**Background**

Sheet metal shops with thick turret punch presses want to raise a mark, a numeral 2 in a ring, on the top of panels during the normal punching run. They need an embossing punch and die for the B (1 1/4 inch) station. We are a small turning, milling and grinding shop for press tooling.

**Goals**

- Raise the mark at least 0.35 mm on 1.5 mm mild steel (400 MPa), with no cut or crack and at least 70 % of the sheet's thickness left.
- Form with 120 kN or less; the smallest press gives 200 kN.
- Set the length from strike face to working face anywhere from 200 to 210 mm, in steps of 0.3 mm or finer, with hand tools. The setting must hold under the blows.
- Make 100,000 marks at up to 200 a minute.
- Punch and die together under 3 kg.
- Works cost under €320 a set. Renewing the artwork should cost at most 70 % of that.

**Constraints**

- Volume: 300 sets a year, in batches.
- Upper turret: bore 47.82 to 47.85 mm; a key 4.76 mm wide, standing 3 mm into the bore, may bear anywhere along the guided length. The mark must work in four directions, 90° apart.
- Lifter springs bear under a collar 57 mm across and 10 mm thick, its underside 109 mm above the working face. A flat ram strikes the top.
- Die holder: takes dies 47.6 mm across and 30.2 mm from seat to flat. Its side screw has a round 5 mm tip, 13.5 mm above the seat. Four locating slots, 90° apart, are 4.8 mm wide and 3.3 mm deep, open upward from 3 mm above the seat.
- The mark must fit a 31.7 mm circle.
- Environment: oil mist and steel dust.
- We cannot grind threads, and our smallest engraving cutter is 1 mm.

---

### What the blow asks for

The mark stands on top of the sheet, so the die must push up and the punch must be hollow. The ring's centre line is 23 mm in diameter, 72 mm long; the numeral adds 29 mm. I estimate 890 to 990 N per mm of line, so 101 mm needs 90 to 100 kN. I size everything for 105 kN.

That blow passes from the ram through the length adjustment into the punch, the sheet, the die and its seat. It comes up to 200 times a minute, so threads and clamps must not work loose.

### Bending the sheet, not coining it

If the sheet filled the grooves, it would be coined. The grooves cover about 228 mm², and at three times the sheet's strength that takes 228 × 1,200 = 274 kN, more than the smallest press has. So the grooves stay partly empty.

- **Die ribs:** 0.6 mm high with 30° of draft. Crests are 1 mm wide on the ring and 0.6 mm on the numeral, before their edges are rounded to 0.3 mm.
- **Punch grooves:** round-bottomed, 2.4 mm wide and 0.9 mm deep on the ring, 1.9 mm and 0.7 mm on the numeral, before their lips are rounded to 0.3 mm. No sharp edge forms the mark.

Closed, the punch face stands 1.5 mm above the die's flat. Even an unthinned sheet over a crest stays 0.3 mm short of the ring groove's floor and 0.1 mm short of the numeral's. From crest to lip the gap is 1.25 mm in the ring and 1.22 mm in the numeral.

### Dividing the upper tool

| Choice | Taken | Rejected, and why |
|---|---|---|
| Upper tool | Engraved body with a screwed-in driver | One piece: needs about 4.3 kg of D2 in 60 mm bar, against 1.7 kg in 50 mm bar for the body alone. A wheel grinding the keyways would run into the collar, and new artwork would scrap the collar and stem too |
| Link from collar to head | 20 mm stem | Full-width column: over the 48 mm free at the shortest setting it adds 1,480 mm² × 48 mm, or 0.56 kg, and uses up the 3 kg limit |
| Length lock | Split head pinched by a screw | Jam nut under the head: the blow goes first into the nut, which must then be as strong as the head |
| Thread | M20 × 1.5: 0.25 mm per flat of a hexagon | M20 × 2: 0.33 mm per flat, too coarse |

### The driver carries the blow past its own stud

The stem's thread root is 18.2 mm across, or 259 mm², so 105 kN gives 405 MPa. Hardened 42CrMo4 at 40 HRC yields at about 1,100 MPa and is tougher than D2.

An 8 mm fillet under the stem spreads the blow to 36 mm across at the top of the collar, well outside the 18 mm mouth of the body's hole. The force then crosses the collar's underside into the body, at about 75 MPa on the seat.

The M16 stud only holds the two together. At 150 N m its preload is 150 / (0.2 × 0.016) = 47 kN. A waist 13 mm across and 15 mm long makes it springy, so it stays stretched when the blow squeezes the joint.

### A split head that pinches the stem

The head is 33 mm high: a 45 mm boss, a 46 mm hexagon and a 32 mm strike crown. Slits and chamfers leave about 338 mm² of strike face, so the blow gives 310 MPa there.

A slit runs from one flat through the bore and on behind the stem to a wider slot. This leaves a hinge 3.5 mm thick at the hexagon and 3 mm or less at the boss. Without the slot the wall behind the bore is 13 mm thick. By thickness cubed that is about 50 times stiffer, and the screw would spend its pull on bending steel.

An M6 class 12.9 screw at 15 N m pulls 15 / (0.2 × 0.006) = 12.5 kN. Levered about the hinge, 12.5 × 38.75 / 21.25 = 22.8 kN presses each half on the stem. On 60° threads with friction of 0.1, that holds 2 × 0.1 × 22.8 / sin 30° × 9.5 = 87 N m. The blow tries to turn the head with 105 kN × 1.5 mm / 2π = 25 N m.

At 200 mm the stem's end lies 1 mm below the strike face. At 210 mm, 19.5 mm of full thread still hold. There is a reserve to 214 mm, where 15.5 mm hold; the stem's end, seen in the slit, is then level with the hexagon's top.

### Keeping the two marks in line

Four keyways, 4.8 mm wide and 3.7 mm deep, run the body's full length. A flat at the nose marks the datum keyway and leads it onto the turret key. The die has a hardened pin standing out 3 mm into the holder's slot, and a round waist groove for the side screw.

### Making 300 sets a year

Every piece we make starts as bar; forging or casting tools would not pay.

| Piece | Material | Process | What it asks of the shape |
|---|---|---|---|
| Punch body | Tool steel D2 | Turn, mill, engrave, harden, grind, polish lips | Open-ended keyways; grooves to suit 2.5 and 2 mm ball cutters; a 60° mouth on the tapped hole as grinding centre |
| Driver | 42CrMo4, blackened | Turn, broach, harden, grind seat | Threads cut slightly under size, since they cannot be ground later |
| Head | Wear steel 450 HB, blackened | Turn, thread and mill from hard bar, slit last | No quench after threading; a 2 mm radius at the lug's root |
| Die | Tool steel D2 | Turn, engrave, drill, harden, grind, polish crests | Room for a 1 mm cutter round the ribs; in the sharp angle at the numeral's heel it leaves its own radius |
| Clamp screw | ISO 4762 M6 × 25 | Bought | Standard seat and key |
| Die pin | 3/16 × 1/2 inch hardened dowel | Bought | Hole ground to 4.75 mm for a press fit |

D2 is used only for the two pieces that touch the sheet. The crests see about 105 kN / 90 mm² = 1,170 MPa over their width before rounding, so both working faces are hardened to 58 HRC.

### Putting it together

1. Screw the driver into the body and tighten it to 150 N m through the socket in the stem's end.
2. Screw the head onto the stem, then start the clamp screw. Tightening it with the head off the stem would bend the hinge.
3. Set the length on a height gauge and tighten the screw.
4. Press the pin into the die against a 3 mm setting block.
5. Check in a keyed fixture that the ribs centre in the grooves, then strike a sample.

### Check against the brief

| Target | Verdict |
|---|---|
| Mark 0.35 mm high | To be tested; estimated 0.54 mm on the ring, 0.43 mm on the numeral |
| 70 % of sheet left, no crack | To be tested; the closed gap is 81 % at its narrowest |
| 120 kN or less | To be tested; estimated 90 to 100 kN |
| Length 200 to 210 mm | Met: at 200 mm the stem's end is 1 mm below the strike face; at 210 mm, 19.5 mm of thread hold |
| Steps of 0.3 mm | Met: 0.25 mm |
| Setting holds | To be tested; 87 N m against 25 N m |
| 100,000 marks at 200 a minute | To be tested, once fatigue of the stem's thread, the lug's root and the ribs is worked out |
| Under 3 kg | Met: 2.5 kg |
| €320 a set, renewal at 70 % | Not costed; each piece's works cost must be worked out. Small D2 blanks, bar stock and bought parts serve the first; the reusable driver and head serve the second |
| Turret and holder fit | Nominal sizes fit: 47.8 mm body in a 47.82 mm bore, 47.6 × 30.2 mm die. Not shown with tolerances; the grinding limits must be set before release |
| Four directions | Met: four keyways; the die's pin takes any of the four slots |
| Mark within 31.7 mm | Met: 25.8 mm over the ring groove's lips |
| Oil mist and steel dust | Not shown; dust can enter the head's open slit, so the life test must include both |

Open points and limits:

- The tool has no stop. Set too long, it bottoms on the sheet and the force climbs steeply, so the setter starts short. The set still needs a stop, or the buyer's word that the press limits its force.
- Punch and die can be loaded a quarter turn apart, and then the numeral meets flat steel and chips. The buyer must be asked for a loading check that the punch's flat and the die's pin point the same way.
- There is no ejector; release relies on draft and must be tried. If the sheet sticks, the die needs a sprung stripper. Neighbouring stations must stay empty, which the buyer has yet to agree.
- The lug's root is the head's most stressed place, estimated at 1,100 to 1,350 MPa. Its skin may settle at the first tightening, as 450 HB steel yields at about 1,200 MPa. Before release the lug needs a thicker section; a root radius above 2 mm would run under the screw's head.
- The working faces cannot be reground without losing the mark.

design.py (build123d, millimetres) builds the pieces and their assembly, and ends with product, the parts list, where each made piece names the folder of its shop programs. Its other words: bodies: what moves as one, the first standing still; joins: how the copies of a body hold; joints: a tree, each at 0 in the pose drawn; after: joints that move first; holds_by: the pair that keeps a setting, or hand, or load; loose: taken away before the rest moves; order: each copy with the way it comes from, and how far; show: about six seconds of the product at work; comes_out: pulls right out; part_of: the larger machine; yearly: how many are made in a year; spec: the ratings, loads, sizes and flows of such a product; turn: leaves its place by turning.

FILE: design.py
"""Thick turret B-station embossing punch and die: raises a 2 in a ring on 1.5 mm sheet."""
from math import acos, atan, cos, degrees, radians, sin, tan

from build123d import *


# The work: mild steel sheet, and the ram's stroke and rated force (N); the mark closes at 90 to 100 kN
SHEET, STROKE, FORCE = 1.5, 30, 105_000

# The mark: drafted ribs on the die lift the sheet into wider round-bottomed grooves in the punch, which it fills by half.
# Closed, the wall between crest and lip keeps four fifths of the sheet's thickness
RING_D = 23
TWO_W, TWO_H = 8.5, 8  # centre line of the numeral; its strokes end round like the cutter
TWO_SLANT, TWO_HOOK, TWO_HOOK_R, TWO_BEND_R, TWO_FOOT = 37, 2.5, 2, 1.5, 7.5
RIB_H, RIB_DRAFT = 0.6, 30
RING_CREST, TWO_CREST = 1, 0.6
RING_GROOVE, TWO_GROOVE = 2.5, 2  # diameters of their round sections
RING_DEPTH, TWO_DEPTH = 0.9, 0.7  # the sheet never reaches the floor
CREST_R, LIP_R = 0.3, 0.3  # polished forming radii

# Punch body: slides in the B bore of the upper turret, on its 3/16 inch key
BODY_D, BODY_L, NOSE_CHAMFER = 47.8, 109, 2.4
KEYWAYS, KEYWAY_W, KEYWAY_DEPTH, KEYWAY_R = 4, 4.8, 3.7, 0.5
FLAT_L, FLAT_DEPTH, FLAT_R = 4.5, 3.3, 1  # marks the datum keyway
TAPPED_L, DRILLED_L = 40, 47  # for the driver's stud
CENTRE_D, CENTRE_ANGLE = 18, 60  # the hole's mouth is the grinding centre

# Driver: its flange rides on the turret's lifter springs
FLANGE_D, FLANGE_T, FLANGE_R = 57, 10, 2
STEM_D, STEM_PITCH, STEM_L = 20, 1.5, 80  # M20 x 1.5, 4g in the head's 5H
STEM_THREAD_L = 31.5  # its run-out stops the head before the stem's end can meet the striker
STEM_FILLET, STEM_CHAMFER = 8, 1  # the fillet spreads the blow past the stud, onto the flange's seat
STUD_D, STUD_PITCH, STUD_L, STUD_CHAMFER = 16, 2, 35, 1.5  # M16, 6g, at 150 N m
RELIEF_D, RELIEF_W, RELIEF_R = 13, 15, 1  # a long waist, which stays stretched under the blow
SOCKET_AF, SOCKET_DEPTH = 10, 8  # takes the key that tightens the driver
SOCKET_DRILL_D, SOCKET_DRILL_L = 10.2, 10

# Head: a split nut under the press's striker, cut from bar that is hardened already, so that no quench springs its thread.
BOSS_D, BOSS_H, BOSS_R = 45, 7, 1.5
HEX_AF, HEX_D, HEX_H, HEX_CHAMFER = 46, 54, 11, 1.5  # the hexagon is cut from a chamfered round
CROWN_D, CROWN_H, CROWN_CHAMFER = 32, 15, 1  # the strike face
HEAD_H = BOSS_H + HEX_H + CROWN_H
MOUTH_CHAMFER, SLIT_W = 1.5, 2.5
# Behind the stem the slit ends in a slot. The leaf beyond it is a hinge, which lets any thread play close with under 1 kN
SLOT_Y, SLOT_L, SLOT_W, SLOT_DEPTH = -17, 12, 5, 19
NOTCH_X, NOTCH_Y, NOTCH_R = 11.5, 10.5, 2  # the clamp screw's seat, the wall beside its head, and the lug's root
SEAT_LEAN = 1.2  # degrees: the seat comes square to the screw as the lugs close
SCREW_Y, SCREW_Z = 17.5, 12
FAR_CLEAR_X = -6  # the clearance hole runs on into the far lug and leaves the screw three diameters free
SCREW_D, SCREW_PITCH, SCREW_L, SCREW_CLEAR = 6, 1, 25, 6.6  # ISO 4762 M6, class 12.9, at 15 N m
SCREW_HEAD_D, SCREW_HEAD_H, SCREW_KEY = 10, 6, 5
# Strike face to working face, as set and at the least. At the most, 214, the stem's end lies in the slit level with the hexagon's top
LENGTH, SHORTEST = 209, 200

# Die: turret die B, 47.6 x 30.2
DIE_D, DIE_H, DIE_TOP_D, DIE_TOP_R, DIE_SHOULDER, DIE_CHAMFER = 47.6, 30.2, 39.5, 0.5, 23.4, 1
WAIST_Z, WAIST_R, WAIST_DEPTH = 13.5, 3, 1.4  # a round groove for the holder's clamp screw
PIN_D, PIN_L, PIN_Z, PIN_OUT = 4.77, 12.7, 6, 3  # 3/16 x 1/2 inch dowel, ASME B18.8.2, for the holder's 4.8 slot
PIN_HOLE_D, PIN_HOLE_L = PIN_D - 0.02, PIN_L - PIN_OUT  # ground to H6, the standard's press fit for this dowel
PIN_DRILL_D, PIN_DRILL_L, PIN_MOUTH_D = 4.5, 11.5, 5.5

PUNCH_ROLL, HEAD_TURN = 17, 3.5
DIE_X, DIE_Y, DIE_TURN = 72, 18.5, -27

EDGE, DRILL_POINT = 0.5, 140
ON_BASE = (Align.CENTER, Align.CENTER, Align.MIN)
FLANK = RIB_H * tan(radians(RIB_DRAFT))


def numeral():
    """Centre line of the 2, upright along y: the swan's neck, and the foot."""
    right, top, slant = TWO_W / 2, TWO_H / 2, radians(TWO_SLANT)
    heel = (right - TWO_FOOT, -top)
    with BuildLine() as neck:
        Polyline((-right, top - TWO_HOOK), (-right, top), (heel[0] + TWO_H / tan(slant), top), heel)
        hook, bend = neck.vertices().group_by(Axis.Y)[-1].sort_by(Axis.X)
        fillet(hook, TWO_HOOK_R)
        fillet(bend, TWO_BEND_R)
    with BuildLine() as foot:
        Line(heel, (right, -top))
    return neck.wire(), foot.wire()


def drilled(d, depth):
    """A blind hole down from z = 0, with the drill's point."""
    with BuildPart() as hole:
        with BuildSketch(Plane.XZ):
            point = d / 2 / tan(radians(DRILL_POINT / 2))
            Polygon((0, 0), (0, -depth - point), (d / 2, -depth), (d / 2, 0), align=None)
        revolve(axis=Axis.Z)
    return hole.part


def make_punch_body():
    """The working face is z = 0; the datum keyway lies toward +y."""
    radius, strokes, tapped = BODY_D / 2, numeral(), drilled(STUD_D - STUD_PITCH, DRILLED_L)
    with BuildPart() as body:
        Cylinder(radius, BODY_L, align=ON_BASE)
        chamfer(body.edges().sort_by(Axis.Z)[0], NOSE_CHAMFER)
        chamfer(body.edges().sort_by(Axis.Z)[-1], EDGE)
        with Locations((0, 0, BODY_L)):
            add(tapped, mode=Mode.SUBTRACT)
            CounterSinkHole(STUD_D / 2, CENTRE_D / 2, TAPPED_L, CENTRE_ANGLE)
        with BuildSketch(), PolarLocations(radius, KEYWAYS):
            RectangleRounded(2 * KEYWAY_DEPTH, KEYWAY_W, KEYWAY_R)
        extrude(amount=BODY_L, mode=Mode.SUBTRACT)
        with BuildSketch(Plane.YZ), Locations((radius, 0)):
            RectangleRounded(2 * FLAT_DEPTH, 2 * FLAT_L, FLAT_R)
        extrude(amount=radius, both=True, mode=Mode.SUBTRACT)
        with Locations((0, 0, RING_DEPTH - RING_GROOVE / 2)):
            Torus(RING_D / 2, RING_GROOVE / 2, mode=Mode.SUBTRACT)
        for stroke in strokes:
            path = Pos(Z=TWO_DEPTH - TWO_GROOVE / 2) * stroke
            with BuildSketch(Plane(path @ 0, z_dir=path % 0)):
                Circle(TWO_GROOVE / 2)
            sweep(path=path, mode=Mode.SUBTRACT)
            with Locations(path @ 0, path @ 1):
                Sphere(TWO_GROOVE / 2, mode=Mode.SUBTRACT)
        face_edges = body.edges().filter_by_position(Axis.Z, -0.01, 0.01)
        fillet([lip for lip in face_edges if (lip @ 0).length < RING_D / 2 + RING_GROOVE], LIP_R)
    return body.part


def make_driver():
    """The flange's underside is z = 0; the stud points down."""
    top, stud, neck = FLANGE_T + STEM_L, STUD_D / 2, RELIEF_D / 2
    pilot = drilled(SOCKET_DRILL_D, SOCKET_DRILL_L)
    with BuildPart() as driver:
        with BuildSketch(Plane.XZ) as section:
            Polygon((0, -STUD_L), (stud - STUD_CHAMFER, -STUD_L), (stud, STUD_CHAMFER - STUD_L),
                    (stud, neck - stud - RELIEF_W), (neck, -RELIEF_W), (neck, 0),
                    (FLANGE_D / 2, 0), (FLANGE_D / 2, FLANGE_T), (STEM_D / 2, FLANGE_T),
                    (STEM_D / 2, top - STEM_CHAMFER), (STEM_D / 2 - STEM_CHAMFER, top), (0, top), align=None)
            fillet(section.vertices().group_by(Axis.X)[-1], FLANGE_R)
            fillet(section.vertices().sort_by_distance((STEM_D / 2, FLANGE_T))[0], STEM_FILLET)
            fillet(section.vertices().sort_by_distance((neck, 0))[0], RELIEF_R)
        revolve(axis=Axis.Z)
        with BuildSketch(Plane.XY.offset(top)):
            RegularPolygon(SOCKET_AF / 2, 6, major_radius=False)
        extrude(amount=-SOCKET_DEPTH, mode=Mode.SUBTRACT)
        with Locations((0, 0, top)):
            add(pilot, mode=Mode.SUBTRACT)
    return driver.part


def make_head():
    """The underside is z = 0; the slit opens toward +y."""
    bore, shoulder = STEM_D / 2, BOSS_H + HEX_H
    with BuildPart() as head:
        with BuildSketch(Plane.XZ) as section:
            Polygon((bore, 0), (BOSS_D / 2, 0), (BOSS_D / 2, BOSS_H), (HEX_D / 2, BOSS_H), (HEX_D / 2, shoulder),
                    (CROWN_D / 2, shoulder), (CROWN_D / 2, HEAD_H), (bore, HEAD_H), align=None)
            chamfer(section.vertices().group_by(Axis.X)[-1], HEX_CHAMFER)
            chamfer(section.vertices().sort_by_distance((CROWN_D / 2, HEAD_H))[0], CROWN_CHAMFER)
            chamfer(section.vertices().sort_by_distance((bore, HEAD_H))[0], EDGE)
            chamfer(section.vertices().sort_by_distance((bore, 0))[0], MOUTH_CHAMFER)
            fillet(section.vertices().sort_by_distance((BOSS_D / 2, 0))[0], BOSS_R)
        revolve(axis=Axis.Z)
        with BuildSketch():
            RegularPolygon(HEX_AF / 2, 6, major_radius=False)
            with Locations((NOTCH_X, NOTCH_Y)):
                RectangleRounded(HEX_D, HEX_D, NOTCH_R, -SEAT_LEAN, align=Align.MIN, mode=Mode.SUBTRACT)
            with Locations((0, SLOT_Y)):
                Rectangle(SLIT_W, HEX_D, align=(Align.CENTER, Align.MIN), mode=Mode.SUBTRACT)
        extrude(amount=HEAD_H, mode=Mode.INTERSECT)
        with BuildSketch(), Locations((0, SLOT_Y)):
            SlotOverall(SLOT_L, SLOT_W)
        extrude(amount=SLOT_DEPTH, mode=Mode.SUBTRACT)
        for d, way in (SCREW_CLEAR, 1), (SCREW_D, -1):  # cleared toward the seat, tapped beyond
            with BuildSketch(Plane.YZ.offset(FAR_CLEAR_X)), Locations((SCREW_Y, SCREW_Z)):
                Circle(d / 2)
            extrude(amount=way * HEX_D, mode=Mode.SUBTRACT)
    return head.part


def make_clamp_screw():
    with BuildPart() as screw:
        Cylinder(SCREW_HEAD_D / 2, SCREW_HEAD_H, align=ON_BASE)
        with Locations((0, 0, -SCREW_L)):
            Cylinder(SCREW_D / 2, SCREW_L, align=ON_BASE)
        ends = screw.edges().filter_by(GeomType.CIRCLE).sort_by(Axis.Z)
        chamfer([ends[0], ends[-1]], EDGE)
        with BuildSketch(Plane.XY.offset(SCREW_HEAD_H)):
            RegularPolygon(SCREW_KEY / 2, 6, major_radius=False)
        extrude(amount=-SCREW_HEAD_H / 2, mode=Mode.SUBTRACT)
    return screw.part


def make_die():
    """The base is z = 0; the pin lies toward +y, like the punch's datum keyway."""
    radius, strokes, pin_hole = DIE_D / 2, numeral(), drilled(PIN_DRILL_D, PIN_DRILL_L)
    with BuildPart() as die:
        with BuildSketch(Plane.XZ) as section:
            Polygon((0, 0), (radius - DIE_CHAMFER, 0), (radius, DIE_CHAMFER), (radius, DIE_SHOULDER),
                    (DIE_TOP_D / 2, DIE_H), (0, DIE_H), align=None)
            fillet(section.vertices().sort_by_distance((DIE_TOP_D / 2, DIE_H))[0], DIE_TOP_R)
            with Locations((radius - WAIST_DEPTH + WAIST_R, WAIST_Z)):
                Circle(WAIST_R, mode=Mode.SUBTRACT)
            with Locations((RING_D / 2, DIE_H + RIB_H / 2)):
                Trapezoid(RING_CREST + 2 * FLANK, RIB_H, 90 - RIB_DRAFT)
        revolve(axis=Axis.Z)
        for stroke in strokes:
            with BuildSketch(Plane.XY.offset(DIE_H)):
                make_face(stroke.offset_2d(TWO_CREST / 2 + FLANK).edges())
            extrude(amount=RIB_H, taper=RIB_DRAFT)
        fillet(die.edges().group_by(Axis.Z)[-1], CREST_R)
        with Locations(Plane((0, radius, PIN_Z), z_dir=(0, 1, 0))):
            add(pin_hole, mode=Mode.SUBTRACT)
            CounterSinkHole(PIN_HOLE_D / 2, PIN_MOUTH_D / 2, PIN_HOLE_L, 90)
    return die.part


def make_die_pin():
    with BuildPart() as pin:
        Cylinder(PIN_D / 2, PIN_L, align=ON_BASE)
        chamfer(pin.edges().filter_by(GeomType.CIRCLE), EDGE)
    return pin.part


TILT = atan((FLANGE_D - BODY_D) / 2 / (BODY_L + FLANGE_R - NOSE_CHAMFER))
PUNCH = Pos(Z=BODY_D / 2 * cos(TILT) - NOSE_CHAMFER * sin(TILT)) * Rot(degrees(TILT) - 90, 0, 180 - PUNCH_ROLL)
DRIVER = PUNCH * Pos(Z=BODY_L)
HEAD = PUNCH * Pos(Z=LENGTH - HEAD_H) * Rot(Z=HEAD_TURN)
SEAT_X = NOTCH_X + (SCREW_Y + SCREW_HEAD_D / 2 - NOTCH_Y) * tan(radians(SEAT_LEAN))
SCREW = HEAD * Pos(SEAT_X, SCREW_Y, SCREW_Z) * Rot(Y=90)
DIE = Pos(DIE_X, DIE_Y) * Rot(Z=DIE_TURN)
PIN = DIE * Pos(0, DIE_D / 2 - PIN_HOLE_L, PIN_Z) * Rot(X=-90)

if __name__ == "__main__":
    assembly = Compound(children=[
        PUNCH * make_punch_body(),  # Punch body-1
        DRIVER * make_driver(),  # Driver-1
        HEAD * make_head(),  # Head-1
        SCREW * make_clamp_screw(),  # Clamp screw-1
        DIE * make_die(),  # Die-1
        PIN * make_die_pin(),  # Die pin-1
    ])

ALONG, ACROSS, UP = Plane(PUNCH).z_dir, Plane(SCREW).z_dir, Vector(0, 0, 1)

CLOSED = PUNCH * Pos(Z=-DIE_H - SHEET)
turn = (CLOSED * DIE.inverse()).wrapped.Transformation().GetRotation()
SWING_AXIS, SWING = Vector(turn.X(), turn.Y(), turn.Z()).normalized(), degrees(2 * acos(turn.W())) - 360
SHUT = (DIE.position - CLOSED.position).dot(SWING_AXIS) / ALONG.dot(SWING_AXIS)
chord = CLOSED.position - DIE.position + ALONG * SHUT
PIVOT = DIE.position + (chord + SWING_AXIS.cross(chord) / tan(radians(SWING / 2))) / 2
OPEN = SHUT + STROKE
HEAD_OFF = BODY_L + FLANGE_T + STEM_L + HEAD_H + 1  # the length at which the head has left the stem

product = {
    "name": "Thick turret B-station embossing punch and die",
    "yearly": 300,
    "part_of": "thick turret punch press",
    "pieces": {
        "Punch body": {"folder": "punch_body", "material": "tool steel D2", "finish": "steel",
                       "threads": [{"male": False, "d": STUD_D, "pitch": STUD_PITCH, "from": [0, 0, BODY_L], "to": [0, 0, BODY_L - TAPPED_L]}]},
        "Driver": {"folder": "driver", "material": "alloy steel 42CrMo4", "finish": "blackened steel",
                   "threads": [{"male": True, "d": STUD_D, "pitch": STUD_PITCH, "from": [0, 0, -RELIEF_W], "to": [0, 0, -STUD_L]},
                               {"male": True, "d": STEM_D, "pitch": STEM_PITCH, "from": [0, 0, FLANGE_T + STEM_L],
                                "to": [0, 0, FLANGE_T + STEM_L - STEM_THREAD_L]}]},
        "Head": {"folder": "head", "material": "wear steel 450 HB", "finish": "blackened steel",
                 "threads": [{"male": False, "d": STEM_D, "pitch": STEM_PITCH, "from": [0, 0, 0], "to": [0, 0, HEAD_H]}]},
        "Clamp screw": {"bought": f"ISO4762 M{SCREW_D}x{SCREW_L}", "finish": "blackened steel"},
        "Die": {"folder": "die", "material": "tool steel D2", "finish": "steel"},
        "Die pin": {"bought": "hardened dowel pin 3/16 x 1/2 inch, ASME B18.8.2", "material": "alloy steel 42CrMo4", "finish": "steel"},
    },
    "bodies": {"punch": ["Punch body-1", "Driver-1"], "die": ["Die-1", "Die pin-1"], "head": ["Head-1"], "screw": ["Clamp screw-1"]},
    "joins": [["Die pin-1", "Die-1", "press"]],
    "joints": [
        {"name": "die", "type": "turn-slide", "on": "punch", "moves": "die", "at": PIVOT, "axis": -ALONG, "about": SWING_AXIS,
         "range": {"slide": [0, OPEN], "turn": [SWING, 0]}, "after": {"die.slide": OPEN}, "loose": True},
        {"name": "length", "type": "screw", "on": "punch", "moves": "head", "at": HEAD.position, "axis": ALONG, "pitch": STEM_PITCH,
         "range": [(end - LENGTH) / STEM_PITCH * 360 for end in (SHORTEST, HEAD_OFF)], "after": {"clamp": 180},
         "holds_by": ["Head-1", "Driver-1"], "comes_out": True},
        {"name": "clamp", "type": "screw", "on": "head", "moves": "screw", "at": SCREW.position, "axis": ACROSS, "pitch": SCREW_PITCH,
         "range": [0, (SCREW_L - NOTCH_X) / SCREW_PITCH * 360], "comes_out": True},
    ],
    # Driver, head and clamp screw are turned in along their threads, not pushed
    "order": [{"put": ["Die-1"]}, {"put": ["Die pin-1"], "from": Plane(PIN).z_dir, "travel": 15},
              {"group": "upper tool", "steps": [
                  {"put": ["Punch body-1"]}, {"put": ["Driver-1"], "from": ALONG, "travel": STUD_L + 5},
                  {"put": ["Head-1"], "from": ALONG, "travel": 30}, {"put": ["Clamp screw-1"], "from": ACROSS, "travel": 30}]},
              {"put": ["@upper tool"], "from": UP, "travel": 60}],
    "spec": {"mates": [["Die-1", "turret die B"]], "grams": 2500,
             "loads": [{"on": "Head-1", "newtons": FORCE, "way": -ALONG, "at": (PUNCH * Pos(Z=LENGTH)).position},
                       {"on": "Die-1", "newtons": FORCE, "way": -UP, "at": DIE.position + UP * DIE_H}]},
    "show": [{"move": {"clamp": 360}, "seconds": 0.5}, {"move": {"length": -1200}, "seconds": 1.2}, {"move": {"clamp": 0}, "seconds": 0.5},
             {"move": {"die.slide": OPEN}, "seconds": 0.6}, {"move": {"die.turn": SWING}, "seconds": 1.4},
             *[{"move": {"die.slide": place}, "seconds": 0.6} for place in (SHUT, OPEN, SHUT)]],
}
